**Background**

An online hobby brand sells small model aircraft and spares. It needs a micro servo of the 6 g class, with a lever that moves a control surface through a wire pushrod. Many returns start when a buyer twists the lever by hand, or finds loose parts in the bag. The servo must arrive assembled, centred and ready to plug in.

**Goals**

- Turn 90° for pulses of 1 to 2 ms at 50 Hz, from 5 V.
- Stall torque 0.056 N m; working pull on the pushrod 0.3 kg.
- Turn 60° unloaded in 0.13 s or less.
- Move a 0.9 mm pushrod by at least 7 mm.
- Draw no more than 1.2 W at stall.
- Weigh 6 g with lever, plug and a short lead.
- Reverse several times a second in flight.
- Turning the lever by hand must not run the position sensor past its range.
- Survive a 1 m drop in its bag.

**Constraints**

- Fits a host opening of 24.6 × 9.6 mm, with two M1.4 screws at 28 mm centres.
- At most 35 mm long over the mounts and 25 mm high, lever included.
- Keyed three-way servo plug, 2.54 mm pitch.
- Outdoor use in damp air, 0 to 40 °C; no immersion.
- 300,000 a year; factory cost below US$2.50.
- The maker is a plastics moulder with a small-assembly line. Its precision moulds hold 0.01 mm on core pins and 0.02 mm elsewhere. Easy-flowing plastics fill walls from 0.3 mm, stiffer-flowing ones only from 0.4 mm.

The designer's answer:

## What the pushrod asks for

With its hole 5.5 mm from the axis, the lever moves the rod 2 × 5.5 × sin 45° = 7.8 mm. The working pull needs 0.3 × 9.81 × 5.5 = 16 mN m. At stall the rod sees 0.0556 / 0.0055 = 10 N in mid travel and 10 / cos 45° = 14 N at the ends. Stall sizes the teeth, pins and bearings.

At 5 V, 1.2 W allows 0.24 A. I take a 6 × 12 mm motor of 22 ohms: 0.23 A and 0.46 mN m at stall, 18,500 rpm free. With five meshes at 90 per cent each, the torque asks for about 206:1. The speed allows up to 240:1.

## Fitting motor and gears into a 9 mm case

| Choice | Taken | Alternative, and why it loses |
|---|---|---|
| Motor | Coreless | Iron-cored: cheaper, but it cogs and its heavier rotor reverses more slowly |
| Motor position | Upright, shaft down, beside the gears | Gears above the can: 0.7 base + 12 can + 11.1 gears + 0.8 deck + 4.0 shaft end and screw = 28.6 mm, over the 25 allowed |
| Gear axes | Two pins, the drive going to and fro | One pin per gear: 23.9 mm of centres plus the end radii is 30.5 mm, too long for the opening |
| Output bearing | Plain, moulded in the cover | Ball bearing: less friction, but another bought part against the cost aim |
| Wheels | Moulded plastic | Brass: the output wheel alone, about 147 mm³, would weigh 1.25 g instead of 0.2 g |

The can fills a step at one end of the case. The output stands 5.3 mm from the other end, with the position sensor in line below it. No gear play then lies between sensor and output.

## Five meshes to 205:1

| Mesh | Teeth | Module, mm | Wheel face, mm | Tooth force at stall, N |
|---|---|---|---|---|
| Motor to first gear | 24:35 | 0.2 | 0.7 | 0.2 |
| First to second | 9:35 | 0.2 | 0.7 | 0.6 |
| Second to third | 9:35 | 0.2 | 1.4 | 2.1 |
| Third to fourth | 8:27 | 0.25 | 2.8 | 6.6 |
| Fourth to output | 8:22 | 0.3 | 4.3 | 16.3 |

Each force is the wheel's torque over its working radius; for the last, 55.6 / 3.41 = 16.3 N. Module and face grow with it. The worst tooth, loaded at its tip, sees about 45 MPa against acetal's yield of 65; this is an estimate, still to be tested.

The pins are 0.8 mm. A 1 mm pin would leave the 9-tooth pinions a wall of only 0.22 mm; 0.8 mm leaves 0.315 mm. The fourth gear's tooth forces, taken as point loads, bend its pin by about 34 N mm, and 34 / 0.050 mm³ = 680 MPa. Soft stainless steel would bend, so the pins are hardened.

Those hubs also settle the plastics. Acetal is stiffer-flowing and needs 0.4 mm here, so gears one to three, with hub walls of 0.32 to 0.38 mm, are nylon. The fourth has 0.58 mm and can be acetal, which its load wants.

## Holding the output

The shaft turns in a 3.84 mm bore of the top cover. Its second support is a pedestal of the middle case, bored for the sensor's 1 mm shaft. With lever pull and tooth load added in the worst direction, the upper bearing takes 21 + 9 = 30 N at the ends of travel. Over 3.8 × 1.55 mm that is 5 MPa. The lower one takes up to 7 + 9 = 16 N on only 1.0 × 2.0 mm, or 8 MPa. Its wear in greased nylon has to be tested; if too fast, the pedestal needs a metal bush.

A lug on the output gear meets ribs of the cover at 57° each way. That is 12° past the commanded travel and well inside the sensor's 210°, so turning the lever by hand does not overrun it while the stops hold.

With only its press fit, the lever could work off in flight and send the aircraft into someone. A 1.4 × 3 mm screw in the shaft's end therefore keeps it on. The screw's 4 mm head is wider than the 3.5 mm shaft and seats on its end, 0.1 mm above the lever, which can lift no further.

## Pieces and how they are made

| Piece | Material | Process | What it asks of the shape |
|---|---|---|---|
| Top, middle and bottom cases | PA6 | Injection moulded | Walls mostly 0.7 mm, half a degree of draft |
| First, second and third gears | PA6 | Precision moulded | Bores to size, gates sunk 0.2 mm |
| Fourth gear, motor pinion | Acetal | Precision moulded | The same |
| Output gear | Acetal | Precision moulded | The same; a gate on the axis would stand where the lever's screw goes |
| Lever | Acetal | Injection moulded | Tapered serrations |
| Board | FR4 | Etched, placed, reflowed | 16 × 6.8 × 0.8 mm |
| Gear pins | Hardened stainless 420 | Bought, ground | 10 and 13 mm long |
| Motor, potentiometer, screws, plug | – | Bought | – |

At 300,000 a year the moulds are soon paid for. Nylon is tough in a drop and fills the wall of about 0.5 mm at the motor's end. Its price is swelling in damp air. One piece of mould steel forms the seats of motor and pins, which sets their gear centres from below. The pedestal's bore widens downward, so its core pin comes from the other side and must be guided in that steel. The upper ends of the pins and the output rely on the middle case's dowels.

Three crush ribs grip the motor by 0.08 mm. Growth of 1.4 per cent would free it (0.08 / 5.92), so epoxy in two pockets keeps the can from turning.

## Wires and board

The board lies under the sensor, whose three legs are soldered into it. An H-bridge rated at 1.8 A drives the motor's 0.23 A. The motor leads run down two 0.9 mm channels, clear of the gears. The three 0.9 mm cores of the lead leave through a notch 0.7 mm high, which pinches them. If the lead is pulled, the end of the board meets two lugs of the bottom cover.

## Why the motor goes in after the third gear

In plan the can overlaps the first and third wheels, so neither could go in after it.

1. Press the sensor in from below and the pins in from above.
2. Grease and stack gears one to three.
3. Press the pinion onto the motor's shaft and lower the motor. The pinion passes through the third wheel's teeth into the first's. Fill the epoxy pockets.
4. Add the fourth gear, then press the output gear onto the sensor's shaft, with that shaft backed from below.
5. Fit the top cover over four dowels.
6. Solder the board, motor leads and lead; fit the bottom cover and drive four screws from below.
7. Sweep and centre the servo, then press the lever on. Hold the lever while its screw is driven, so that the gears don't take the twist.

The screws open the case again, but the motor is bonded and the board soldered. A faulty servo is swapped, not repaired.

## Check against the brief

- Travel 90°, pulses, 5 V: provided for; the controller's program is still to be written and tested.
- Assembled and centred: assembled, yes. Centring isn't shown: the controller is programmed before assembly, so a way to trim the sensor's error has to be worked out.
- Stall torque: 0.46 × 204.7 × 0.59 = 55.6 mN m, which is 0.056 N m to two figures. There is no margin, and the bridge's 0.28 ohm brings it down to 54.9: a narrow miss. The gears need about 210:1, which the speed allows; to be tested.
- Pull of 0.3 kg: met for force, 16 mN m against a working rating of 18.5. How long the motor holds it without overheating is to be tested.
- Speed: 60° in 0.11 s at the motor's free speed. Gear friction will slow it somewhat; to be tested.
- Rod: met, 7.8 mm of stroke against 7 and a 1.0 mm hole for the 0.9 mm wire.
- Power: missed in the cold, otherwise to be tested. The motor takes 5² / 22 = 1.14 W, which leaves 0.06 W for the electronics. A winding 5 per cent low in resistance would use that up. At 0 °C copper has 8 per cent less: 5² / 20.5 = 1.22 W with the bridge, before the electronics. The winding needs more resistance, and the gears more reduction to keep the torque.
- Mass: 6 g nominal with a short lead, 0.08 g of it the lever's screw; to be weighed. Only about 25 mm of lead is drawn outside the case; a longer lead adds to it, so its length must be agreed with the buyer.
- Quick reversing: to be tested.
- Hand turning: the stops end travel within the sensor's range; their strength against a hard twist is to be tested.
- Drop of 1 m: to be tested.
- Opening: met, 24 × 9 mm, so 0.3 mm free all round. The 0.9 mm lead does not pass beside the body, so the servo goes in tilted, lead end first. The 1.6 mm slots take M1.4 screws at 28 mm.
- Envelope: met, 31 mm long of 35 and 22.1 mm high of 25, to the top of the lever's screw.
- Plug: met, three ways at 2.54 mm, keyed by two bevels.
- Damp air: to be tested. Swelling opens the last mesh, whose acetal gears do not grow with the nylon case.
- Volume and moulding limits: met by moulded pieces, if the gear moulds hold their stated limits. At 0.1 mm of scatter some gears would bind.
- Cost: not costed; to be added up against US$2.50 before release. Moulded gears and plain bearings serve it; the lever's screw adds a little.

Trade-offs I accept:

- Free play at the lever is about 2.4°, an estimate still to be tested.
- The seams are not sealed.
- The lever can be reset only in steps of 22.5°, with its screw out.
- Nothing holds position without power.
- A hard crash breaks plastic teeth.
- A stalled motor turns 1.14 W into heat in a rotor of only 0.35 g, so a jam can burn it out. When the sensor shows the lever stuck, the controller's program, still to be written, cuts the drive to a third. That keeps the working rating of 18.5 mN m and leaves at most 1.14 / 3 = 0.38 W of heat. How soon it must cut, and how long the rotor bears the rest, have to be tested, so this one stays open.

design.py (build123d, millimetres) builds the pieces and their assembly, and ends with product, the parts list, where each made piece names the folder of its shop programs. Its other words: bodies: what moves as one, the first standing still; joins: how the copies of a body hold; joints: a tree, each at 0 in the pose drawn; couples: gears, screws, belts and cables; cables: drawn only; order: each copy with the way it comes from, and how far; show: about six seconds of the product at work; stands: false if it is held, hung or bolted down; mounted: what a wall, door or bench holds; carries: the load of its use; yearly: how many are made in a year; spec: the ratings, loads, sizes and flows of such a product; drives: what moves each axis; tools: tool points with their payload.

FILE: design.py
"""Slim 6 g micro servo with a coreless motor, lever version."""

from math import acos, atan, cos, degrees, pi, prod, radians, sin, tan

from build123d import *


# Case; each of its three pieces is drawn where it sits, from the middle of the base
length, width = 24, 9
seam_low, seam_high, deck_z, step_z = 2.4, 11.5, 18.1, 21.7
step_length = 7.3
corner_r, edge_r, small_r, seam_break = 0.5, 0.3, 0.15, 0.08
draft_angle = 0.5
wall, deck_wall, inner_r, post_r = 0.7, 0.8, 0.2, 0.9
spigot_play, stand_off = 0.1, 0.15
dowel_d, dowel_height, dowel_play = 0.8, 1.0, 0.01
lead_in, small_lead_in = 0.3, 0.1
seam_inset = (seam_high - seam_low) * tan(radians(draft_angle))
roof_z, ceiling_z = deck_z - deck_wall, step_z - deck_wall

# Mounting tabs, each with an open slot for an M1.4 screw at centres of 28, and an upright rib at the back
tab_z, tab_thick, tab_length, tab_tip_width = 14.5, 1.1, 3.5, 7.2
slot_width, slot_root = 1.6, 0.6
rib_length, rib_thick, rib_top, rib_corner_r = 2.0, 1.0, 17.9, 0.4

# Case screws, one in each corner
screw_d, head_d, head_height = 1.0, 1.7, 0.6
screw_length, screw_pitch, screw_thread, cross_depth = 14, 0.3, 4, 0.4
screw_inset, recess_size, recess_depth = 1.15, 2.15, 0.7
clear_d, pilot_d, pilot_depth = 1.15, 0.8, 3.8
screw_x, screw_y = length / 2 - screw_inset, width / 2 - screw_inset
post_x = screw_x - screw_inset

# Gear train of five spur meshes, coarser and wider toward the output; teeth as (module, count, profile shift, addendum, dedendum, thinning)
pressure_angle, pinion_root, wheel_root = 20, 0.2, 0.5
centre_extra = 0.02
fine_pinion, fine_wheel = (0.2, 9, 0.45, 0.95, 1.3, 0), (0.2, 35, -0.45, 1.15, 1.2, 0.015)
motor_teeth, wheel1 = (0.2, 24, 0.8, 0.9, 1.35, 0.01), fine_wheel
pinion1, wheel2 = fine_pinion, fine_wheel
pinion2, wheel3 = fine_pinion, fine_wheel
pinion3, wheel4 = (0.25, 8, 0.5, 0.9, 1.35, 0), (0.25, 27, -0.4, 1.2, 1.15, 0)
pinion4, wheel5 = (0.3, 8, 0.5, 0.9, 1.2, 0), (0.3, 22, -0.05, 1.1, 1.15, 0)
meshes = [(motor_teeth, wheel1), (pinion1, wheel2), (pinion2, wheel3), (pinion3, wheel4), (pinion4, wheel5)]
ratios = [w[1] / p[1] for p, w in meshes]
reduction = prod(ratios)  # 205 to 1
gate_count, gate_share, gate_dimple_d, gate_dimple_depth = 3, 0.55, 1.0, 0.2  # on every gear, a ring of pin gates at this share of the tip radius, sunk under the face


def centre_distance(pinion, wheel):
    """Of two shifted gears, with the allowance for moulded teeth."""
    alpha = working = radians(pressure_angle)
    count = pinion[1] + wheel[1]
    involute = tan(alpha) - alpha + 2 * tan(alpha) * (pinion[2] + wheel[2]) / count
    for _ in range(100):
        working = atan(involute + working)
    return pinion[0] * count / 2 * cos(alpha) / cos(working) + centre_extra


# Axes along the case; the second, third and fourth mesh go to and fro between the two pins
output_x = 6.7
pin2_x = output_x - centre_distance(pinion4, wheel5)
pin1_x = pin2_x - centre_distance(pinion1, wheel2)
motor_x = pin1_x - centre_distance(motor_teeth, wheel1)  # the middle of the step

# Gear stack from the well of the floor up: first and third gear on pin 1, second and fourth on pin 2
well_z, thrust_pad, end_play, wheel_gap, tip_gap = 5.0, 0.15, 0.05, 0.3, 0.12
face1, face2, face3, face4, face5 = 0.7, 0.7, 1.4, 2.8, 4.3
gear1_z = well_z + thrust_pad + end_play
gear2_z = gear1_z + face1 + wheel_gap
gear3_z = gear2_z + face2 + wheel_gap
gear4_z = gear3_z + face3 + wheel_gap
output_z = gear4_z + face4 + wheel_gap
stack_z = output_z + face5 + end_play
floor_z, under_well_z = well_z + wall, well_z - wall

# Gear pins and fits, across the diameter. Teeth, bores and seats are moulded to size, in precision moulds that hold 0.01 on core pins and 0.02 elsewhere
pin_d, pin_boss_d, pin2_socket_d, seat_floor, web = 0.8, 2.0, 1.6, 0.55, 0.6
pin1_z, pin1_length, pin2_z, pin2_length = 4.0, 10, 4.5, 13
fast_play, running_play, journal_play, socket_play = 0.03, 0.02, 0.04, 0.01
crest_press, flat_press, light_press, rib_press = 0.05, 0.04, 0.02, 0.08

# Output shaft and lever
journal_d, shaft_top = 3.8, 21.2  # the shaft ends 0.1 above the lever, so that the lever's screw seats on the shaft
serration_count, serration_d, serration_root_d = 16, 3.5, 3.15
lever_screw_d, lever_screw_length, lever_screw_pitch, lever_pilot_d, lever_pilot_depth = 1.4, 3, 0.4, 1.1, 3.4
lever_head_d, lever_washer_d, lever_washer_thick = 2.4, 4.0, 0.3
hub_z, hub_d, hub_height = 18.6, 6.6, 2.5
arm_reach, arm_thick, arm_root_width, arm_tip_width, arm_blend_r = 6.8, 1.4, 3.2, 2.6, 0.8
stub_reach, stub_width, stub_angle = 3.8, 1.2, 30
link_hole_r, link_hole_d = 5.5, 1.0
travel = 90  # commanded, for pulses of 1 to 2 ms
overtravel, lug_angle, lug_r, lug_height, stop_thick = 12, 4 * 360 / wheel5[1], 3.64, 0.8, 0.9
bearing_boss_d, pedestal_d, lower_bearing, bearing_relief = 5.1, 3.0, 2.0, 0.1

# Coreless motor, 6 x 12, shaft down; it stands on a ledge of the middle case, and its rear end fills the step
motor_d, motor_length, motor_shaft_d, motor_shaft_length, motor_flat = 6, 12, 0.8, 4, 0.6
shell_wall, end_cap, air_gap, coil_wall, magnet_length, sleeve_length, commutator_d = 0.3, 1.0, 0.12, 0.3, 8.5, 1.2, 1.4
motor_ohms, motor_rpm, motor_stall_nm, mesh_efficiency = 22, 18500, 0.00046, 0.9
motor_play, ledge_d, pinion_room_d, crush_rib_count, crush_rib_d = 0.1, 5.6, 6.0, 3, 0.8
glue_pocket_d, glue_pocket_depth, glue_pocket_angle = 1.0, 2.0, 80
motor_z = ceiling_z - motor_play - motor_length
motor_pinion_face = 1.6
motor_pinion_drop = motor_shaft_length - motor_pinion_face  # from the motor's face to the pinion's back
motor_wire_d, motor_wire_hole_d, channel_d, channel_r, channel_angle = 0.4, 0.5, 0.9, 4.2, 52

# Potentiometer under the gear floor, in line with the output; its shaft goes right through it and floats endwise
pot_z, pot_size, pot_height, pot_corner_r, pot_rib_height = floor_z - wall, 6, 2.5, 1.2, 1.1
pot_shaft_d, pot_flat, pot_grip, pot_float = 1.0, 0.8, 4, 0.2
pot_leg_x, pot_leg_pitch, pot_leg_d, pot_leg_length, pot_hole_d = -1.7, 1.7, 0.4, 1.3, 0.6

# Board, soldered close under the potentiometer; ledges of the bottom cover hold it against that and against two ribs of the middle case
board_x, board_length, board_width, board_thick = -0.3, 16, 6.8, 0.8
board_z = pot_z - pot_height - board_thick
seat_length, seat_y, lug_y = 1.2, 2.9, 3.05
near_seat_x, corner_seat_x = -7.0, post_x - spigot_play - seat_length / 2
pad_x, pad_pitch, motor_pad_x, motor_pad_y = 0.3, 1.2, -6.0, 2.35

# Three-wire lead and its plug
wire_d, notch_width, notch_height = 0.9, 2.9, 0.7
lead_z = seam_low - notch_height / 2
lead_bow, lead_angle = (-20.5, -6), 240
plug_length, plug_width, plug_thick, plug_pitch, plug_key = 14, 7.9, 2.6, 2.54, 0.6
lead_run = 14

BASE = (Align.CENTER, Align.CENTER, Align.MIN)
TOP = (Align.CENTER, Align.CENTER, Align.MAX)


def level(z):
    return Plane.XY.offset(z)


def polar(r, angle):
    return r * cos(radians(angle)), r * sin(radians(angle))


def screw_places(z=0):
    return [(sx * screw_x, sy * screw_y, z) for sx in (-1, 1) for sy in (-1, 1)]


def channel_place(side):
    """Where a motor lead runs down through the middle case."""
    x, y = polar(channel_r, side * channel_angle)
    return motor_x + x, y


def tip_radius(teeth):
    module, count, shift, addendum, *_ = teeth
    return module * (count / 2 + shift + addendum)


def gear_outline(teeth):
    """Involute teeth with round roots, the first tooth on +x."""
    module, count, shift, _, dedendum, thinning = teeth
    alpha = radians(pressure_angle)
    pitch_r = module * count / 2
    base_r, root_r, tip_r = pitch_r * cos(alpha), pitch_r - module * (dedendum - shift), tip_radius(teeth)
    foot_r = root_r + module * (pinion_root if shift > 0 else wheel_root)
    start_r = max(base_r, foot_r)

    def half(r):
        slope = acos(min(base_r / r, 1))
        thickness = module * (pi / 2 + 2 * shift * tan(alpha)) - thinning
        return degrees(thickness / (2 * pitch_r) + tan(alpha) - alpha - tan(slope) + slope)

    flank = [start_r + (tip_r - start_r) * (k / 4) ** 1.5 for k in range(5)]
    with BuildSketch(mode=Mode.PRIVATE) as outline:
        with BuildLine():
            for k in range(count):
                middle, pitch = k * 360 / count, 360 / count
                for side in (-1, 1):
                    for radii in (flank[:3], flank[2:]):
                        ThreePointArc([polar(r, middle + side * half(r)) for r in radii])
                    if start_r > foot_r:
                        Line([polar(r, middle + side * half(r)) for r in (foot_r, start_r)])
                ThreePointArc([polar(tip_r, middle + side * half(tip_r)) for side in (-1, 0, 1)])
                ThreePointArc(polar(foot_r, middle + half(foot_r)), polar(root_r, middle + pitch / 2), polar(foot_r, middle + pitch - half(foot_r)))
        make_face()
    return outline.sketch


def serration_outline(crest_d):
    """The serrations of the output shaft and of the lever's bore."""
    pitch = 360 / serration_count
    corners = [(serration_root_d, -0.4), (crest_d, -0.12), (crest_d, 0.12), (serration_root_d, 0.4)]
    with BuildSketch(mode=Mode.PRIVATE) as outline:
        Polygon(*[polar(d / 2, (k + part) * pitch) for k in range(serration_count) for d, part in corners], align=None)
    return outline.sketch


def disc(d, flat=None):
    """A circle, or a D that measures flat from its back to its flat on +x."""
    with BuildSketch(mode=Mode.PRIVATE) as outline:
        Circle(d / 2)
        if flat:
            with Locations((flat - d / 2, 0)):
                Rectangle(d, d, align=(Align.MIN, Align.CENTER), mode=Mode.SUBTRACT)
    return outline.sketch


def rectangle(along, across):
    with BuildSketch(mode=Mode.PRIVATE) as outline:
        Rectangle(along, across)
    return outline.sketch


def sector(r, angle):
    """A sector about +x."""
    with BuildSketch(mode=Mode.PRIVATE) as outline:
        with BuildLine():
            Polyline(polar(r, -angle / 2), (0, 0), polar(r, angle / 2))
            ThreePointArc(polar(r, angle / 2), (r, 0), polar(r, -angle / 2))
        make_face()
    return outline.sketch


def case_outline(inset=0.0):
    with BuildSketch(mode=Mode.PRIVATE) as outline:
        RectangleRounded(length - 2 * inset, width - 2 * inset, corner_r)
    return outline.sketch


def room_outline(inset=0.0, x_from=-length, x_to=length):
    """The inside of the case between two stations, with a screw post in each corner."""
    with BuildSketch(mode=Mode.PRIVATE) as outline:
        Rectangle(length - 2 * (wall + inset), width - 2 * (wall + inset))
        with GridLocations(length, width, 2, 2):
            RectangleRounded(4 * screw_inset, 4 * screw_inset, post_r, mode=Mode.SUBTRACT)
        with Locations(((x_from + x_to) / 2, 0)):
            Rectangle(x_to - x_from, width, mode=Mode.INTERSECT)
        fillet([v for v in outline.vertices() if all(e.geom_type == GeomType.LINE for e in outline.edges() if e.distance_to(v) < 1e-6)], edge_r)
    return outline.sketch


def drafted(outline, z_from, z_to, end_r=0.0):
    """A prism of that outline, whose sides lean in from z_from on; end_r rounds the edges at z_to."""
    way = (0, 0, 1 if z_to > z_from else -1)
    with BuildPart(mode=Mode.PRIVATE) as prism:
        extrude(level(z_from) * outline, abs(z_to - z_from), dir=way)
        draft([f for f in prism.faces() if abs(f.normal_at().Z) < 0.5], Plane((0, 0, z_from), z_dir=way), draft_angle)
        if end_r:
            fillet(prism.faces().sort_by(Axis((0, 0, 0), way))[-1].edges(), end_r)
    return prism.part


def bore(d, z_mouth, z_end, mouth=small_lead_in):
    """The room of a round hole along z, with a lead-in at its mouth."""
    way = 1 if z_end > z_mouth else -1
    with BuildPart(mode=Mode.PRIVATE) as hole:
        with BuildSketch(Plane.XZ):
            Polygon((0, z_mouth), (d / 2 + mouth, z_mouth), (d / 2, z_mouth + way * mouth), (d / 2, z_end), (0, z_end), align=None)
        revolve(axis=Axis.Z)
    return hole.part


def tab():
    """The mounting tab at the output end, with its slot, and its rib flush with the back of the case."""
    root_x, rib_x, tip_x, rib_y = length / 2 - wall, length / 2 + rib_length, length / 2 + tab_length, width / 2 - rib_thick
    with BuildPart(mode=Mode.PRIVATE) as ear:
        with BuildSketch(mode=Mode.PRIVATE) as plan:
            Polygon((root_x, -width / 2), (tip_x, -width / 2), (tip_x, tab_tip_width - width / 2), (rib_x - wall, rib_y + wall / 2), (root_x, rib_y + wall / 2), align=None)
            with Locations((tip_x + slot_root, 0)):
                SlotOverall(2 * tab_length, slot_width, mode=Mode.SUBTRACT)
            fillet(plan.vertices().group_by(Axis.X)[-1], edge_r)
        add(drafted(plan.sketch, tab_z, tab_z + tab_thick))
        fillet([e for e in ear.faces().sort_by(Axis.Z)[-1].edges() if e.center().X > length / 2], small_r)
        with BuildSketch(mode=Mode.PRIVATE) as foot, Locations((root_x + edge_r, rib_y)):
            Rectangle(rib_x - root_x - edge_r, rib_thick, align=Align.MIN)
        with BuildPart(mode=Mode.PRIVATE) as rib:
            add(drafted(foot.sketch, tab_z, rib_top))
            fillet(rib.edges().filter_by(Axis.Y).group_by(Axis.Z)[-1].sort_by(Axis.X)[-1], rib_corner_r)
            fillet([e for e in rib.edges() if e.center().Z > tab_z + tab_thick and e.center().X > length / 2 and abs(e.tangent_at().Y) < 0.5], small_r)
        add(rib.part)
    return ear.part


def make_top_cover():
    step_x = step_length - length / 2
    with BuildPart() as cover:
        # skirt, deck and step
        extrude(level(seam_high) * case_outline(), tab_z - seam_high)
        chamfer(cover.faces().sort_by(Axis.Z)[0].edges(), seam_break)
        add(drafted(case_outline(), tab_z, deck_z, edge_r))
        with BuildSketch(mode=Mode.PRIVATE) as step, Locations((step_x - step_length / 2, 0)):
            RectangleRounded(step_length, width, corner_r)
        add(drafted(step.sketch, tab_z, step_z, edge_r))
        ear = tab()
        add([ear, ear.mirror(Plane.YZ)])
        # gear chamber, and the room of the motor and its leads in the step
        add(drafted(room_outline(), seam_high, roof_z, inner_r), mode=Mode.SUBTRACT)
        add(drafted(room_outline(x_to=step_x - wall), seam_high, ceiling_z, inner_r), mode=Mode.SUBTRACT)
        with Locations((motor_x, 0, seam_high)):
            pocket_r, depth = (motor_d + motor_play) / 2, ceiling_z - seam_high
            Cone(pocket_r + depth * tan(radians(draft_angle)), pocket_r, depth, align=BASE, mode=Mode.SUBTRACT)
        # a rib to each side wall, whose flanks are the travel stops, and the output bearing, closed all round and tied to the socket of pin 2
        with BuildSketch(level(stack_z)):
            with Locations((output_x, 0)):
                Rectangle(2 * stop_thick, width - wall)
                add(sector(width, travel + 2 * overtravel + lug_angle), mode=Mode.SUBTRACT)
                Circle(bearing_boss_d / 2)
            with Locations(((pin2_x + output_x) / 2, 0)):
                SlotCenterToCenter(output_x - pin2_x, pin2_socket_d)
        extrude(amount=roof_z - stack_z)
        with Locations((output_x, 0)):
            add(bore(journal_d + journal_play, stack_z, deck_z, 2 * small_lead_in), mode=Mode.SUBTRACT)
        # post of pin 1, braced both ways; it holds the third gear down
        with Locations((pin1_x, 0)):
            add(drafted(disc(pin_boss_d), roof_z, output_z))
            for size in ((web, width - wall), (2 * (pin2_x - pin1_x - tip_radius(pinion4) - wheel_gap), web)):
                add(drafted(rectangle(*size), roof_z, output_z + wheel_gap))
        # sockets for the pins' upper ends
        for x, mouth_z, pin_top in ((pin1_x, output_z, pin1_z + pin1_length), (pin2_x, stack_z, pin2_z + pin2_length)):
            with Locations((x, 0)):
                add(bore(pin_d + socket_play, mouth_z, pin_top + end_play), mode=Mode.SUBTRACT)
        # pilot holes of the case screws
        with Locations(screw_places()):
            add(bore(pilot_d, seam_high, seam_high + pilot_depth, 2 * small_lead_in), mode=Mode.SUBTRACT)
    return cover.part


def gear_tray():
    """The room of the gears in the middle case, round at the motor's end."""
    with BuildSketch(mode=Mode.PRIVATE) as outline:
        add(room_outline(x_from=pin1_x))
        with Locations(((pin1_x + pin2_x) / 2, 0)):
            SlotCenterToCenter(pin2_x - pin1_x, width - 2 * wall)
    return drafted(outline.sketch, seam_high, well_z)


def pinion_room():
    """The room of the motor's pinion, under the ledge and open to below."""
    return drafted(disc(pinion_room_d), seam_low, motor_z - wall).moved(Location((motor_x, 0)))


def motor_seat():
    """The room of the motor can, with three crush ribs that centre it, a pocket on each side that keys its adhesive, and the hole in its ledge."""
    with BuildPart(mode=Mode.PRIVATE) as seat:
        add(bore(motor_d + motor_play, seam_high, motor_z, small_lead_in / 2))
        with BuildPart(mode=Mode.PRIVATE) as rib:
            Cylinder(crush_rib_d / 2, seam_high - motor_z - lead_in, align=BASE)
            chamfer(rib.faces().sort_by(Axis.Z)[-1].edges(), lead_in, small_lead_in)
        with Locations((0, 0, motor_z)), PolarLocations((motor_d - rib_press + crush_rib_d) / 2, crush_rib_count, 180):
            add(rib.part, mode=Mode.SUBTRACT)
        with Locations([polar((motor_d + motor_play) / 2, side * glue_pocket_angle) for side in (-1, 1)]):
            add(drafted(disc(glue_pocket_d), seam_high, seam_high - glue_pocket_depth))
        with Locations((0, 0, motor_z)):
            Cylinder(ledge_d / 2, wall, align=TOP)
    return seat.part.moved(Location((motor_x, 0)))


def make_middle_case():
    well_x, pedestal_z = pin1_x + tip_radius(wheel1) + tip_gap, output_z - end_play
    dowel_x, dowel_y = post_x - dowel_d / 2 - dowel_play, width / 2 - wall - dowel_d / 2 - dowel_play
    with BuildPart() as case:
        add(drafted(case_outline(), seam_high, seam_low))
        chamfer(case.faces().sort_by(Axis.Z)[0].edges(), seam_break)
        # gear tray, whose floor steps up beyond the first gear, and the lower room
        add(gear_tray(), mode=Mode.SUBTRACT)
        with Locations((well_x, 0, well_z)):
            Box((length - wall) / 2 - well_x, width - wall, floor_z - well_z, align=(Align.MIN, Align.CENTER, Align.MIN))
        add(drafted(room_outline(seam_inset), seam_low, under_well_z, inner_r), mode=Mode.SUBTRACT)
        add(drafted(room_outline(seam_inset, x_from=well_x + wall), seam_low, pot_z, inner_r), mode=Mode.SUBTRACT)
        # motor seat, and a channel on each side that keeps its leads from the gears
        add([motor_seat(), pinion_room()], mode=Mode.SUBTRACT)
        with Locations(channel_place(-1), channel_place(1)):
            add(bore(channel_d, seam_high, under_well_z), mode=Mode.SUBTRACT)
        # four dowels, snug in the corners between the top cover's walls and its screw posts; those in the tray stand on pilasters
        with Locations((post_x - wall / 2, 0)), GridLocations(0, width - 3 * wall, 1, 2):
            add(drafted(rectangle(2 * wall, 2 * wall), floor_z, seam_high))
        with BuildPart(mode=Mode.PRIVATE) as dowel:
            Cylinder(dowel_d / 2, dowel_height, align=BASE)
            chamfer(dowel.faces().sort_by(Axis.Z)[-1].edges(), 2 * small_lead_in)
        with Locations((0, 0, seam_high)), GridLocations(2 * dowel_x, 2 * dowel_y, 2, 2):
            add(dowel.part)
        # pin bosses, whose tops are the thrust faces of the first and second gear
        with Locations((pin1_x, 0, pin1_z - seat_floor)):
            Cylinder(pin_boss_d / 2, gear1_z - end_play - pin1_z + seat_floor, align=BASE)
        with Locations(Location((pin2_x, 0, pin2_z - seat_floor), 180)):
            add(extrude(disc(pin_boss_d, pin_boss_d / 2 + pin2_x - well_x), gear2_z - end_play - pin2_z + seat_floor, mode=Mode.PRIVATE))
        # pedestal, cut back for the wheels on pin 2 and ribbed to three walls: its top is the output gear's thrust face, its bore the lower bearing
        with Locations((output_x, 0)):
            add([drafted(disc(pedestal_d), floor_z, pedestal_z), drafted(rectangle(web, width - wall), floor_z, seam_high - stand_off)])
        with Locations(((output_x + (length - wall) / 2) / 2, 0)):
            add(drafted(rectangle((length - wall) / 2 - output_x, web), floor_z, seam_high - stand_off))
        with Locations((pin2_x + tip_radius(wheel2) + tip_gap - pedestal_d / 2, 0)):
            add(drafted(rectangle(pedestal_d + 2 * end_play, 2 * pedestal_d), pedestal_z, gear2_z - wheel_gap), mode=Mode.SUBTRACT)
        # ribs grip the potentiometer's body on its four sides and key it
        with BuildSketch(level(pot_z)), Locations((output_x, 0)):
            with GridLocations(pot_size - flat_press + wall, 0, 2, 1):
                Rectangle(wall, width - wall)
            with GridLocations(0, pot_size - flat_press + seat_length, 1, 2):
                Rectangle(web, seat_length)
        extrude(amount=-pot_rib_height)
        # ribs that the board bears on
        with Locations((near_seat_x, 0)), GridLocations(0, 2 * seat_y + wall + edge_r, 1, 2):
            add(drafted(rectangle(wall, wall + edge_r), under_well_z, board_z + board_thick))
        for x, mouth_z, end_z in ((pin1_x, gear1_z, pin1_z), (pin2_x, gear2_z, pin2_z)):
            with Locations((x, 0)):
                add(bore(pin_d - light_press, mouth_z - end_play, end_z, small_lead_in / 2), mode=Mode.SUBTRACT)
        with Locations((output_x, 0)):
            add(bore(pot_shaft_d + running_play, pot_z, pedestal_z, lead_in), mode=Mode.SUBTRACT)
        with Locations((output_x, 0, pot_z)):
            bearing_r = (pot_shaft_d + running_play) / 2
            Cone(bearing_r + bearing_relief / 2, bearing_r, pedestal_z - lower_bearing - pot_z, align=BASE, mode=Mode.SUBTRACT)
        with Locations(screw_places()):
            add(bore(clear_d, seam_low, seam_high), mode=Mode.SUBTRACT)
    return case.part


def lug_pair(y_from, z_top, size):
    """Two lugs on the side walls of the bottom cover, which reach up into the middle case."""
    inner_y = width / 2 - seam_inset - wall
    spigot_y, root_y = inner_y - spigot_play, inner_y + wall / 2
    with BuildPart(mode=Mode.PRIVATE) as lugs:
        with BuildSketch(Plane.YZ):
            Polygon((y_from, wall), (root_y, wall), (root_y, seam_low), (spigot_y, seam_low), (spigot_y, z_top - lead_in), (spigot_y - small_lead_in, z_top), (y_from, z_top), align=None)
            mirror(about=Plane.YZ)
        extrude(amount=size / 2, both=True)
    return lugs.part


def make_bottom_cover():
    with BuildPart() as cover:
        add(drafted(case_outline(seam_inset), seam_low, 0, small_r))
        add(drafted(room_outline(seam_inset), seam_low, wall, inner_r), mode=Mode.SUBTRACT)
        # lugs that locate it between the screw posts; one pair takes a pull on the lead from the board's end
        with Locations((corner_seat_x, 0), (-corner_seat_x, 0)):
            add(lug_pair(lug_y, seam_low + wall, seat_length))
        # ledges that back the board, at its far end and under the potentiometer
        with BuildSketch(level(wall)), Locations((near_seat_x, 0), (output_x, 0)), GridLocations(0, 2 * seat_y + wall + edge_r, 1, 2):
            Rectangle(seat_length, wall + edge_r)
        extrude(amount=board_z - wall)
        # plinths keep a full wall round the corner recesses
        with BuildSketch(level(wall)):
            with GridLocations(length, width, 2, 2):
                RectangleRounded(2 * (recess_size + wall), 2 * (recess_size + wall), head_d / 2 + wall)
            Rectangle(length - wall, width - wall, mode=Mode.INTERSECT)
        extrude(amount=recess_depth)
        # webs that tie the corner lugs to the screw posts
        with BuildSketch(level(wall)), GridLocations(2 * post_x, 2 * lug_y + wall + edge_r, 2, 2):
            Rectangle(seat_length, wall + edge_r)
        extrude(amount=seam_low - wall)
        # corner recesses for the screw heads
        with BuildSketch(), GridLocations(length, width, 2, 2):
            RectangleRounded(2 * recess_size, 2 * recess_size, head_d / 2)
        extrude(amount=recess_depth, mode=Mode.SUBTRACT)
        with Locations(screw_places()):
            add(bore(clear_d, recess_depth, seam_low, small_lead_in / 2), mode=Mode.SUBTRACT)
        # notch that squeezes the lead by a fifth against the rim of the middle case
        with Locations((-length / 2, 0, seam_low)):
            Box(3 * wall, notch_width, notch_height, align=TOP, mode=Mode.SUBTRACT)
    return cover.part


def toothed(teeth, height):
    """A pinion's teeth from z = 0 up, their upper ends chamfered to lead into mesh."""
    tip_r, size = tip_radius(teeth), teeth[0]
    with BuildPart(mode=Mode.PRIVATE) as pinion:
        extrude(gear_outline(teeth), height)
        with BuildSketch(Plane.XZ):
            Polygon((tip_r - 2 * size, height + size), (tip_r + size, height - 2 * size), (tip_r + size, height + size), align=None)
        revolve(axis=Axis.Z, mode=Mode.SUBTRACT)
    return pinion.part


def gate_places(teeth):
    return [polar(gate_share * tip_radius(teeth), (k + 0.5) * 360 / gate_count) for k in range(gate_count)]


def gate_dimples(teeth):
    """The room of the dimples in a gear's face at z = 0, which keep the gates' stubs from the wheel beside it."""
    with BuildPart(mode=Mode.PRIVATE) as dimples, Locations(gate_places(teeth)):
        Cone(gate_dimple_d / 2, gate_dimple_d / 2 - small_lead_in, gate_dimple_depth, align=BASE)
    return dimples.part


def compound_gear(wheel, face, pinion, height, play):
    """A wheel and a pinion over it in one moulding, which turns on a gear pin."""
    with BuildPart() as gear:
        add(toothed(pinion, height))
        extrude(gear_outline(wheel), face)
        add(gate_dimples(wheel), mode=Mode.SUBTRACT)
        add(bore(pin_d + play, 0, height), mode=Mode.SUBTRACT)
    return gear.part


def make_gear_1():
    return compound_gear(wheel1, face1, pinion1, gear3_z - end_play - gear1_z, fast_play)


def make_gear_2():
    return compound_gear(wheel2, face2, pinion2, gear4_z - end_play - gear2_z, fast_play)


def make_gear_3():
    return compound_gear(wheel3, face3, pinion3, output_z - end_play - gear3_z, running_play)


def make_gear_4():
    return compound_gear(wheel4, face4, pinion4, stack_z - end_play - gear4_z, running_play)


def d_hole(d, flat, depth):
    """The room of a D-hole from z = 0 up, with a lead-in; tight all round, and more so across the flat."""
    with BuildPart(mode=Mode.PRIVATE) as hole:
        extrude(disc(d - light_press, flat - flat_press), depth)
        Cone(d / 2 + small_lead_in, small_lead_in, d / 2, align=BASE)
    return hole.part


def make_motor_pinion():  # pressed onto the shaft's flat, flush with its tip
    with BuildPart() as pinion:
        add(toothed(motor_teeth, motor_pinion_face))
        add(gate_dimples(motor_teeth), mode=Mode.SUBTRACT)
        with Locations(Location((0, 0, 0), 180)):
            add(d_hole(motor_shaft_d, motor_flat, motor_pinion_face), mode=Mode.SUBTRACT)
    return pinion.part


def make_output_gear():
    shoulder, top, tip_r = hub_z - output_z, shaft_top - output_z, serration_d / 2
    with BuildPart() as gear:
        # wheel, and on the side that never meshes a stop lug that runs outside the bearing
        extrude(gear_outline(wheel5), face5)
        extrude(sector(lug_r, lug_angle), face5 + lug_height, dir=(0, 0, 1))
        with Locations((0, 0, face5)):
            Cylinder(bearing_boss_d / 2 + tip_gap, lug_height, align=BASE, mode=Mode.SUBTRACT)
            Cylinder(journal_d / 2, shoulder - face5, align=BASE)
        # serrated end, its tips chamfered to lead the lever on
        add(drafted(serration_outline(serration_d), shoulder, top))
        with BuildSketch(Plane.XZ):
            Polygon((tip_r - 2 * lead_in, top + lead_in), (tip_r + lead_in, top - 2 * lead_in), (tip_r + lead_in, top + lead_in), align=None)
        revolve(axis=Axis.Z, mode=Mode.SUBTRACT)
        # pilot hole of the lever's screw in the end; the gates are under the wheel, outside the pedestal
        add(bore(lever_pilot_d, top, top - lever_pilot_depth, 2 * small_lead_in), mode=Mode.SUBTRACT)
        add(gate_dimples(wheel5), mode=Mode.SUBTRACT)
        # the potentiometer's shaft bottoms in this hole, whose flat drives it
        add(d_hole(pot_shaft_d, pot_flat, pot_grip), mode=Mode.SUBTRACT)
    return gear.part


def make_lever():
    tip_x, mouth_r = arm_tip_width / 2 - arm_reach, (serration_d + small_lead_in) / 2
    with BuildPart() as lever:
        # arm and stub, in one plate with the top of the hub
        with BuildSketch(level(hub_height)) as plan:
            Polygon((0, arm_root_width / 2), (tip_x, arm_tip_width / 2), (tip_x, -arm_tip_width / 2), (0, -arm_root_width / 2), align=None)
            with Locations((tip_x, 0)):
                Circle(arm_tip_width / 2)
            Circle(hub_d / 2)
            fillet(plan.vertices().filter_by_position(Axis.X, -hub_d / 2, 0), arm_blend_r)
            with PolarLocations(stub_reach / 2, 1, stub_angle):
                RectangleRounded(stub_reach, stub_width, small_r + small_lead_in)
        extrude(amount=-arm_thick)
        fillet(lever.faces().sort_by(Axis.Z)[-1].edges(), small_r)
        Cylinder(hub_d / 2, hub_height - arm_thick, align=BASE)
        fillet(lever.faces().sort_by(Axis.Z)[0].edges(), small_r)
        with Locations((-link_hole_r, 0)):
            add(bore(link_hole_d, hub_height, 0), mode=Mode.SUBTRACT)
        # serrated bore, a firm push onto the crests of the shaft, down to the journal's shoulder
        add(drafted(serration_outline(serration_d - crest_press), 0, hub_height), mode=Mode.SUBTRACT)
        Cone(mouth_r, mouth_r - lead_in, lead_in, align=BASE, mode=Mode.SUBTRACT)
    return lever.part


def make_lever_screw():  # its washer head is wider than the shaft and keeps the lever on
    head_top = lever_washer_thick + head_height
    with BuildPart() as screw:
        Cylinder(lever_head_d / 2, head_top, align=BASE)
        fillet(screw.faces().sort_by(Axis.Z)[-1].edges(), edge_r)
        Cylinder(lever_washer_d / 2, lever_washer_thick, align=BASE)
        Cylinder(lever_screw_d / 2, lever_screw_length, align=TOP)
        chamfer(screw.faces().sort_by(Axis.Z)[0].edges(), 2 * small_lead_in)
        with BuildSketch(level(head_top)):
            Rectangle(lever_screw_d, lever_screw_d / 4)
            Rectangle(lever_screw_d / 4, lever_screw_d)
        extrude(amount=-cross_depth, mode=Mode.SUBTRACT)
    return screw.part


def make_motor_can():  # shell, end cap, and the magnet with its two sleeve bearings
    room_r = motor_d / 2 - shell_wall
    with BuildPart() as can:
        Cylinder(motor_d / 2, motor_length, align=TOP)
        fillet(can.faces().sort_by(Axis.Z)[-1].edges(), small_lead_in)
        with Locations((0, 0, -shell_wall)):
            Cylinder(room_r, motor_length - shell_wall - end_cap, align=TOP, mode=Mode.SUBTRACT)
        Cylinder(room_r - coil_wall - 2 * air_gap, magnet_length, align=TOP)
        Cylinder((motor_shaft_d + running_play) / 2, magnet_length, align=TOP, mode=Mode.SUBTRACT)
        with Locations((0, 0, -sleeve_length)):
            Cylinder(motor_shaft_d / 2 + air_gap, magnet_length - 2 * sleeve_length, align=TOP, mode=Mode.SUBTRACT)
    return can.part


def make_motor_rotor():  # shaft with a flat, coil cup and commutator
    coil_r, coil_top, flat_z = motor_d / 2 - shell_wall - air_gap, -3 * shell_wall, motor_pinion_drop
    with BuildPart() as rotor:
        with Locations((0, 0, coil_top)):
            Cylinder(coil_r, magnet_length, align=TOP)
            Cylinder(coil_r - coil_wall, magnet_length - 2 * coil_wall, align=TOP, mode=Mode.SUBTRACT)
        with Locations((0, 0, coil_top - magnet_length)):
            Cylinder(commutator_d / 2, sleeve_length, align=TOP)
        with Locations((0, 0, flat_z)):
            Cylinder(motor_shaft_d / 2, flat_z + motor_length - end_cap, align=TOP)
        extrude(Pos(0, 0, flat_z) * Rot(0, 0, 180) * disc(motor_shaft_d, motor_flat), motor_shaft_length - flat_z)
        chamfer(rotor.faces().sort_by(Axis.Z)[-1].edges(), small_lead_in / 2)
    return rotor.part


def make_potentiometer():
    with BuildPart() as pot:
        with BuildSketch():
            RectangleRounded(pot_size, pot_size, pot_corner_r)
        extrude(amount=-pot_height)
        chamfer(pot.faces().sort_by(Axis.Z)[-1].edges(), lead_in)
        with Locations((pot_leg_x, 0, -pot_height)), GridLocations(0, pot_leg_pitch, 1, 3):
            Cylinder(pot_leg_d / 2, pot_leg_length, align=TOP)
        Cylinder((pot_shaft_d + journal_play) / 2, pot_height, align=TOP, mode=Mode.SUBTRACT)
    return pot.part


def make_potentiometer_shaft():
    flat_z = output_z - pot_z
    with BuildPart() as shaft:
        with Locations((0, 0, flat_z)):
            Cylinder(pot_shaft_d / 2, flat_z + pot_height - pot_float, align=TOP)
        extrude(level(flat_z) * disc(pot_shaft_d, pot_flat), pot_grip)
        chamfer(shaft.faces().sort_by(Axis.Z)[-1].edges(), small_lead_in)
    return shaft.part


def ground_pin(size):
    with BuildPart() as pin:
        Cylinder(pin_d / 2, size, align=BASE)
        chamfer(pin.edges().filter_by(GeomType.CIRCLE), pin_d / 10)
    return pin.part


def make_gear_pin():
    return ground_pin(pin1_length)


def make_long_gear_pin():
    return ground_pin(pin2_length)


def make_case_screw():
    with BuildPart() as screw:
        Cylinder(head_d / 2, head_height, align=BASE)
        fillet(screw.faces().sort_by(Axis.Z)[-1].edges(), edge_r)
        Cylinder(screw_d / 2, screw_length, align=TOP)
        chamfer(screw.faces().sort_by(Axis.Z)[0].edges(), 2 * small_lead_in)
        with BuildSketch(level(head_height)):
            Rectangle(screw_d, screw_d / 4)
            Rectangle(screw_d / 4, screw_d)
        extrude(amount=-cross_depth, mode=Mode.SUBTRACT)
    return screw.part


def make_board():
    with BuildPart() as board:
        with BuildSketch():
            RectangleRounded(board_length, board_width, corner_r)
            with Locations((output_x + pot_leg_x - board_x, 0)), GridLocations(0, pot_leg_pitch, 1, 3):
                Circle(pot_hole_d / 2, mode=Mode.SUBTRACT)
            with Locations((motor_pad_x - board_x, 0)), GridLocations(0, 2 * motor_pad_y, 1, 2):
                Circle(motor_wire_hole_d / 2, mode=Mode.SUBTRACT)
        extrude(amount=board_thick)
    return board.part


def make_plug():  # JR servo plug, three sockets at 2.54 mm, keyed by two bevels
    socket, entry, entry_depth, latch_at, latch = 0.9, 1.7, 1.0, 8.5, (2.4, 1.3, 0.8)
    with BuildPart() as plug:
        Box(plug_length, plug_width, plug_thick, align=(Align.MIN, Align.CENTER, Align.MIN))
        chamfer(plug.edges().filter_by(Axis.X).group_by(Axis.Z)[-1], plug_key)
        with Locations((plug_length, 0, plug_thick / 2)), GridLocations(0, plug_pitch, 1, 3):
            Box(plug_length, socket, socket, mode=Mode.SUBTRACT)
        with Locations((0, 0, plug_thick / 2)), GridLocations(0, plug_pitch, 1, 3):
            Box(2 * entry_depth, entry, entry, mode=Mode.SUBTRACT)
        with Locations((latch_at, 0, plug_thick)), GridLocations(0, plug_pitch, 1, 3):
            Box(*latch, mode=Mode.SUBTRACT)
    return plug.part


def in_mesh(wheel_turn, way, mesh):
    """The turn of a pinion that puts its teeth into the gaps of its wheel; way points from wheel to pinion."""
    pinion, wheel = mesh
    return way + 180 + 180 / pinion[1] - (wheel_turn - way) * wheel[1] / pinion[1]


gear4_turn = in_mesh(0, 180, meshes[4])
gear3_turn = in_mesh(gear4_turn, 180, meshes[3])
gear2_turn = in_mesh(gear3_turn, 0, meshes[2])
# The first wheel's teeth stand under the third's, so that the motor's pinion slides down through the one into the other
gear1_turn = min((in_mesh(gear2_turn, 180, meshes[1]) + k * 360 / pinion1[1] for k in range(pinion1[1])), key=lambda turn: -cos(radians(turn - gear3_turn) * wheel1[1]))
motor_turn = in_mesh(gear1_turn, 180, meshes[0])
motor_frame = Location((motor_x, 0, motor_z), (180, 0, -motor_turn))
lead_frame = Location((*lead_bow, 0), lead_angle)

if __name__ == "__main__":
    case_screw = make_case_screw()
    assembly = Compound(children=[
        Location((0, 0, 0)) * make_middle_case(),  # Middle case-1
        Location((0, 0, 0)) * make_top_cover(),  # Top cover-1
        Location((0, 0, 0)) * make_bottom_cover(),  # Bottom cover-1
        *[Location(place, (180, 0, 0)) * case_screw for place in screw_places(recess_depth)],  # Case screw
        Location((pin1_x, 0, pin1_z)) * make_gear_pin(),  # Gear pin-1
        Location((pin2_x, 0, pin2_z)) * make_long_gear_pin(),  # Long gear pin-1
        motor_frame * make_motor_can(),  # Motor can-1
        motor_frame * make_motor_rotor(),  # Motor rotor-1
        motor_frame * Location((0, 0, motor_pinion_drop)) * make_motor_pinion(),  # Motor pinion-1
        Location((pin1_x, 0, gear1_z), gear1_turn) * make_gear_1(),  # First gear-1
        Location((pin2_x, 0, gear2_z), gear2_turn) * make_gear_2(),  # Second gear-1
        Location((pin1_x, 0, gear3_z), gear3_turn) * make_gear_3(),  # Third gear-1
        Location((pin2_x, 0, gear4_z), gear4_turn) * make_gear_4(),  # Fourth gear-1
        Location((output_x, 0, output_z)) * make_output_gear(),  # Output gear-1
        Location((output_x, 0, hub_z)) * make_lever(),  # Lever-1
        Location((output_x, 0, shaft_top)) * make_lever_screw(),  # Lever screw-1
        Location((output_x, 0, pot_z)) * make_potentiometer(),  # Potentiometer-1
        Location((output_x, 0, pot_z)) * make_potentiometer_shaft(),  # Potentiometer shaft-1
        Location((board_x, 0, board_z)) * make_board(),  # Board-1
        lead_frame * Location((lead_run, 0, 0)) * make_plug(),  # Plug-1
    ])

UP, DOWN, BACK = [0, 0, 1], [0, 0, -1], [-1, 0, 0]
stall_torque = motor_stall_nm * reduction * mesh_efficiency ** len(meshes)
motor_name = "coreless brushed DC motor 6 x 12, 5 V, 22 ohm, 18500 rpm, 0.46 mN m at stall, two leads"
pot_name = "carbon potentiometer 5 kohm, 210 degrees, 6 mm, through D-shaft 1 mm of hardened stainless steel with 0.2 of end float"
case_finish, gear_finish = "#dcdcd6 plastic", "#e8e6e0 plastic"


def lead_wire(k, colour):
    """One core of the lead, from its pad under the board through the notch to the plug."""
    under_board, away = board_z - wire_d / 2, [*polar(1, lead_angle), 0]
    outside = [(0, -k * wire_d, wire_d / 2), (lead_run / 2, -k * wire_d, wire_d / 2), (lead_run, -k * plug_pitch, plug_thick / 2), (lead_run + wire_d, -k * plug_pitch, plug_thick / 2)]
    return {"d": wire_d, "finish": colour, "through": [
        ["case", [pad_x, k * pad_pitch, under_board], BACK],
        ["case", [pad_x - 2 * wire_d, k * pad_pitch, under_board], BACK],
        ["case", [board_x - board_length / 2, k * wire_d, under_board], BACK],
        ["case", [wall - length / 2, k * wire_d, lead_z], BACK],
        ["case", [-length / 2, k * wire_d, lead_z], BACK],
        *[["case", list((lead_frame * Pos(at)).position), away] for at in outside]]}


def motor_wire(k, colour):
    """One motor lead, from the side of the end cap down its channel to its hole in the board."""
    (x, y), (out_x, out_y) = channel_place(k), polar(1, k * channel_angle)
    cap_z, slack = motor_z + motor_length - end_cap / 2, (channel_d - motor_wire_d) / 2
    return {"d": motor_wire_d, "finish": colour, "through": [
        ["case", [motor_x + out_x * motor_d / 2, out_y * motor_d / 2, cap_z], [out_x, out_y, 0]],
        ["case", [x, y, cap_z - channel_r + motor_d / 2], DOWN],
        ["case", [x, y, seam_high], DOWN],
        ["case", [x, y - k * slack / 2, under_well_z + slack], DOWN],
        ["case", [motor_pad_x, k * motor_pad_y, board_z + board_thick], DOWN]]}


product = {
    "name": "Slim 6 g micro servo",
    "yearly": 300000,
    "pieces": {
        "Top cover": {"folder": "top_cover", "material": "PA6", "finish": case_finish},
        "Middle case": {"folder": "middle_case", "material": "PA6", "finish": case_finish},
        "Bottom cover": {"folder": "bottom_cover", "material": "PA6", "finish": case_finish},
        "Motor pinion": {"folder": "motor_pinion", "material": "acetal (POM)", "finish": gear_finish},
        # The three lightly loaded gears have hubs too thin for the shop to fill in acetal; they are nylon, run greased, and swell as the case that spaces their pins does
        "First gear": {"folder": "gear_1", "material": "PA6", "finish": gear_finish},
        "Second gear": {"folder": "gear_2", "material": "PA6", "finish": gear_finish},
        "Third gear": {"folder": "gear_3", "material": "PA6", "finish": gear_finish},
        "Fourth gear": {"folder": "gear_4", "material": "acetal (POM)", "finish": gear_finish},
        "Output gear": {"folder": "output_gear", "material": "acetal (POM)", "finish": gear_finish},
        "Lever": {"folder": "lever", "material": "acetal (POM)", "finish": gear_finish},
        "Board": {"folder": "board", "material": "FR4", "finish": "green"},
        # Motor and potentiometer are each one bought unit of several materials, listed as a fixed and a turning part
        "Motor can": {"bought": motor_name, "material": "steel", "finish": "nickel", "grams": 1.45},
        "Motor rotor": {"bought": motor_name, "material": "steel", "finish": "stainless steel", "grams": 0.35},
        "Potentiometer": {"bought": pot_name, "finish": "black plastic", "grams": 0.35},
        "Potentiometer shaft": {"bought": pot_name, "material": "stainless steel", "finish": "stainless steel", "grams": 0.075},
        "Gear pin": {"bought": "ground shaft 0.8 x 10, hardened stainless steel 420", "material": "stainless steel 420", "finish": "stainless steel", "grams": 0.039},
        "Long gear pin": {"bought": "ground shaft 0.8 x 13, hardened stainless steel 420", "material": "stainless steel 420", "finish": "stainless steel", "grams": 0.05},
        "Case screw": {"bought": "thread-forming pan head screw for plastics 1 x 14, cross recess", "material": "steel", "finish": "zinc steel", "grams": 0.095,
                       "threads": [{"male": True, "d": screw_d, "pitch": -screw_pitch, "from": [0, 0, screw_thread - screw_length], "to": [0, 0, -screw_length]}]},
        "Lever screw": {"bought": "thread-forming washer head screw for plastics 1.4 x 3, head 4 wide, cross recess", "material": "steel", "finish": "zinc steel", "grams": 0.083,
                        "threads": [{"male": True, "d": lever_screw_d, "pitch": -lever_screw_pitch, "from": [0, 0, 0], "to": [0, 0, -lever_screw_length]}]},
        "Plug": {"bought": "JR servo plug, three crimp sockets at 2.54 mm, 3 A", "finish": "black plastic", "grams": 0.4},
    },
    "bodies": {
        "case": ["Middle case-1"],  # the plug hangs free on its lead, and is counted with the case
        "output": ["Output gear-1", "Lever-1", "Lever screw-1", "Potentiometer shaft-1"],
        "fourth gear": ["Fourth gear-1"],
        "third gear": ["Third gear-1"],
        "second gear": ["Second gear-1"],
        "first gear": ["First gear-1"],
        "rotor": ["Motor rotor-1", "Motor pinion-1"],
    },
    "joins": [
        ["Gear pin-1", "Middle case-1", "press"],
        ["Long gear pin-1", "Middle case-1", "press"],
        ["Motor can-1", "Middle case-1", "press"],  # on crush ribs
        ["Motor can-1", "Middle case-1", "glue"],  # epoxy paste in the seat's two pockets, which takes the motor's torque once the nylon has swollen
        ["Potentiometer-1", "Middle case-1", "press"],
        ["Potentiometer-1", "Board-1", "solder"],
        ["Motor pinion-1", "Motor rotor-1", "press"],
        ["Output gear-1", "Potentiometer shaft-1", "press"],
        ["Lever-1", "Output gear-1", "press"],  # on serrations
    ],
    "joints": [
        # The range is the commanded one; the lug meets its stops 12 degrees further each way
        {"name": "output", "type": "hinge", "on": "case", "moves": "output", "at": [output_x, 0, roof_z], "axis": UP, "range": [-travel / 2, travel / 2]},
        {"name": "fourth gear", "type": "hinge", "on": "case", "moves": "fourth gear", "at": [pin2_x, 0, gear4_z + face4], "axis": UP},
        {"name": "third gear", "type": "hinge", "on": "case", "moves": "third gear", "at": [pin1_x, 0, gear3_z + face3], "axis": UP},
        {"name": "second gear", "type": "hinge", "on": "case", "moves": "second gear", "at": [pin2_x, 0, gear2_z + face2], "axis": UP},
        {"name": "first gear", "type": "hinge", "on": "case", "moves": "first gear", "at": [pin1_x, 0, gear1_z + face1], "axis": UP},
        {"name": "rotor", "type": "hinge", "on": "case", "moves": "rotor", "at": [motor_x, 0, motor_z], "axis": UP},
    ],
    "couples": [
        {"follows": "fourth gear", "drive": "output", "ratio": -ratios[4], "between": ["Fourth gear-1", "Output gear-1"]},
        {"follows": "third gear", "drive": "fourth gear", "ratio": -ratios[3], "between": ["Third gear-1", "Fourth gear-1"]},
        {"follows": "second gear", "drive": "third gear", "ratio": -ratios[2], "between": ["Second gear-1", "Third gear-1"]},
        {"follows": "first gear", "drive": "second gear", "ratio": -ratios[1], "between": ["First gear-1", "Second gear-1"]},
        {"follows": "rotor", "drive": "first gear", "ratio": -ratios[0], "between": ["Motor pinion-1", "First gear-1"]},
    ],
    # Peak is the stall of motor and gearing, at which one tooth, loaded at its tip, stays under three quarters of its yield; rated and payload are a third of it
    "drives": [{"joint": "output", "by": ["Motor can-1", "Motor rotor-1"], "rated": round(stall_torque / 3, 3), "peak": round(stall_torque, 3), "speed": round(motor_rpm * 6 / reduction), "brake": False}],
    "tools": [{"on": "Lever-1", "at": [output_x - link_hole_r, 0, hub_z + hub_height], "payload_kg": 0.3}],
    # One rail: 5 V from the receiver on the red core, back on the brown; the motor takes 0.23 A at stall, which leaves 0.01 A for the electronics.
    # Motor: H-bridge DRV8837 (1.8 A) on the board, by the red and the blue motor lead.
    # Potentiometer: across the rail, by its three legs in the board; the wiper goes to the ATtiny10's reset pin, fused as a converter input.
    # Command: pulses of 1 to 2 ms at 50 Hz on the orange core. No brake or stop button: without pulses the bridge lets go.
    # The controller is programmed at its pads before the board goes in; its program is not part of this design
    "cables": [
        lead_wire(-1, "#f07820 plastic"),
        lead_wire(0, "#d01c28 plastic"),
        lead_wire(1, "#7a4526 plastic"),
        motor_wire(-1, "#d01c28 plastic"),
        motor_wire(1, "#2050b0 plastic"),
    ],
    "order": [
        {"put": ["Middle case-1"]},
        {"put": ["Potentiometer-1", "Potentiometer shaft-1"], "from": DOWN, "travel": 15},
        {"put": ["Gear pin-1", "Long gear pin-1"], "from": UP, "travel": 10},
        # teeth and axles are greased as the gears go on, which is not listed
        {"put": ["First gear-1"], "from": UP, "travel": 14},
        {"put": ["Second gear-1"], "from": UP, "travel": 14},
        {"put": ["Third gear-1"], "from": UP, "travel": 12},
        # the motor's leads go down their channels; its pinion, free to turn, is led through the third wheel's teeth into the first's
        {"group": "motor", "steps": [{"put": ["Motor can-1", "Motor rotor-1"]}, {"put": ["Motor pinion-1"], "from": DOWN, "travel": 5}]},
        {"put": ["@motor"], "from": UP, "travel": 14},
        # the two pockets beside the seated motor are filled from above, flush with the seam
        {"put": ["Fourth gear-1"], "from": UP, "travel": 10},
        # an anvil backs the lower end of the potentiometer's shaft while the output gear is pressed on
        {"put": ["Output gear-1"], "from": UP, "travel": 10},
        {"put": ["Top cover-1"], "from": UP, "travel": 12},
        {"put": ["Board-1"], "from": DOWN, "travel": 5},
        {"put": ["Plug-1"], "from": UP, "travel": 5},
        {"put": ["Bottom cover-1"], "from": DOWN, "travel": 5},
        {"put": [f"Case screw-{k}" for k in (1, 2, 3, 4)], "from": DOWN, "travel": 15},
        {"put": ["Lever-1"], "from": UP, "travel": 5},
        # the lever is held while its screw is driven, so that the gears don't take the twist
        {"put": ["Lever screw-1"], "from": UP, "travel": 5},
    ],
    "show": [
        {"move": {"output": travel / 2}, "seconds": 1.2},
        {"move": {"output": -travel / 2}, "seconds": 1.8},
        {"move": {"output": travel / 4}, "seconds": 1.2},
        {"move": {"output": -travel / 4}, "seconds": 1},
        {"move": {"output": 0}, "seconds": 0.8},
    ],
    "stands": False,
    "mounted": ["Top cover-1"],
    "carries": [{"on": ["Lever-1"], "newtons": 3, "way": [0, 1, 0]}],
    "spec": {"grams": 6, "volts": 5, "watts": 1.2, "loads": [{"joint": "output", "newton_metres": round(stall_torque, 3)}]},
}
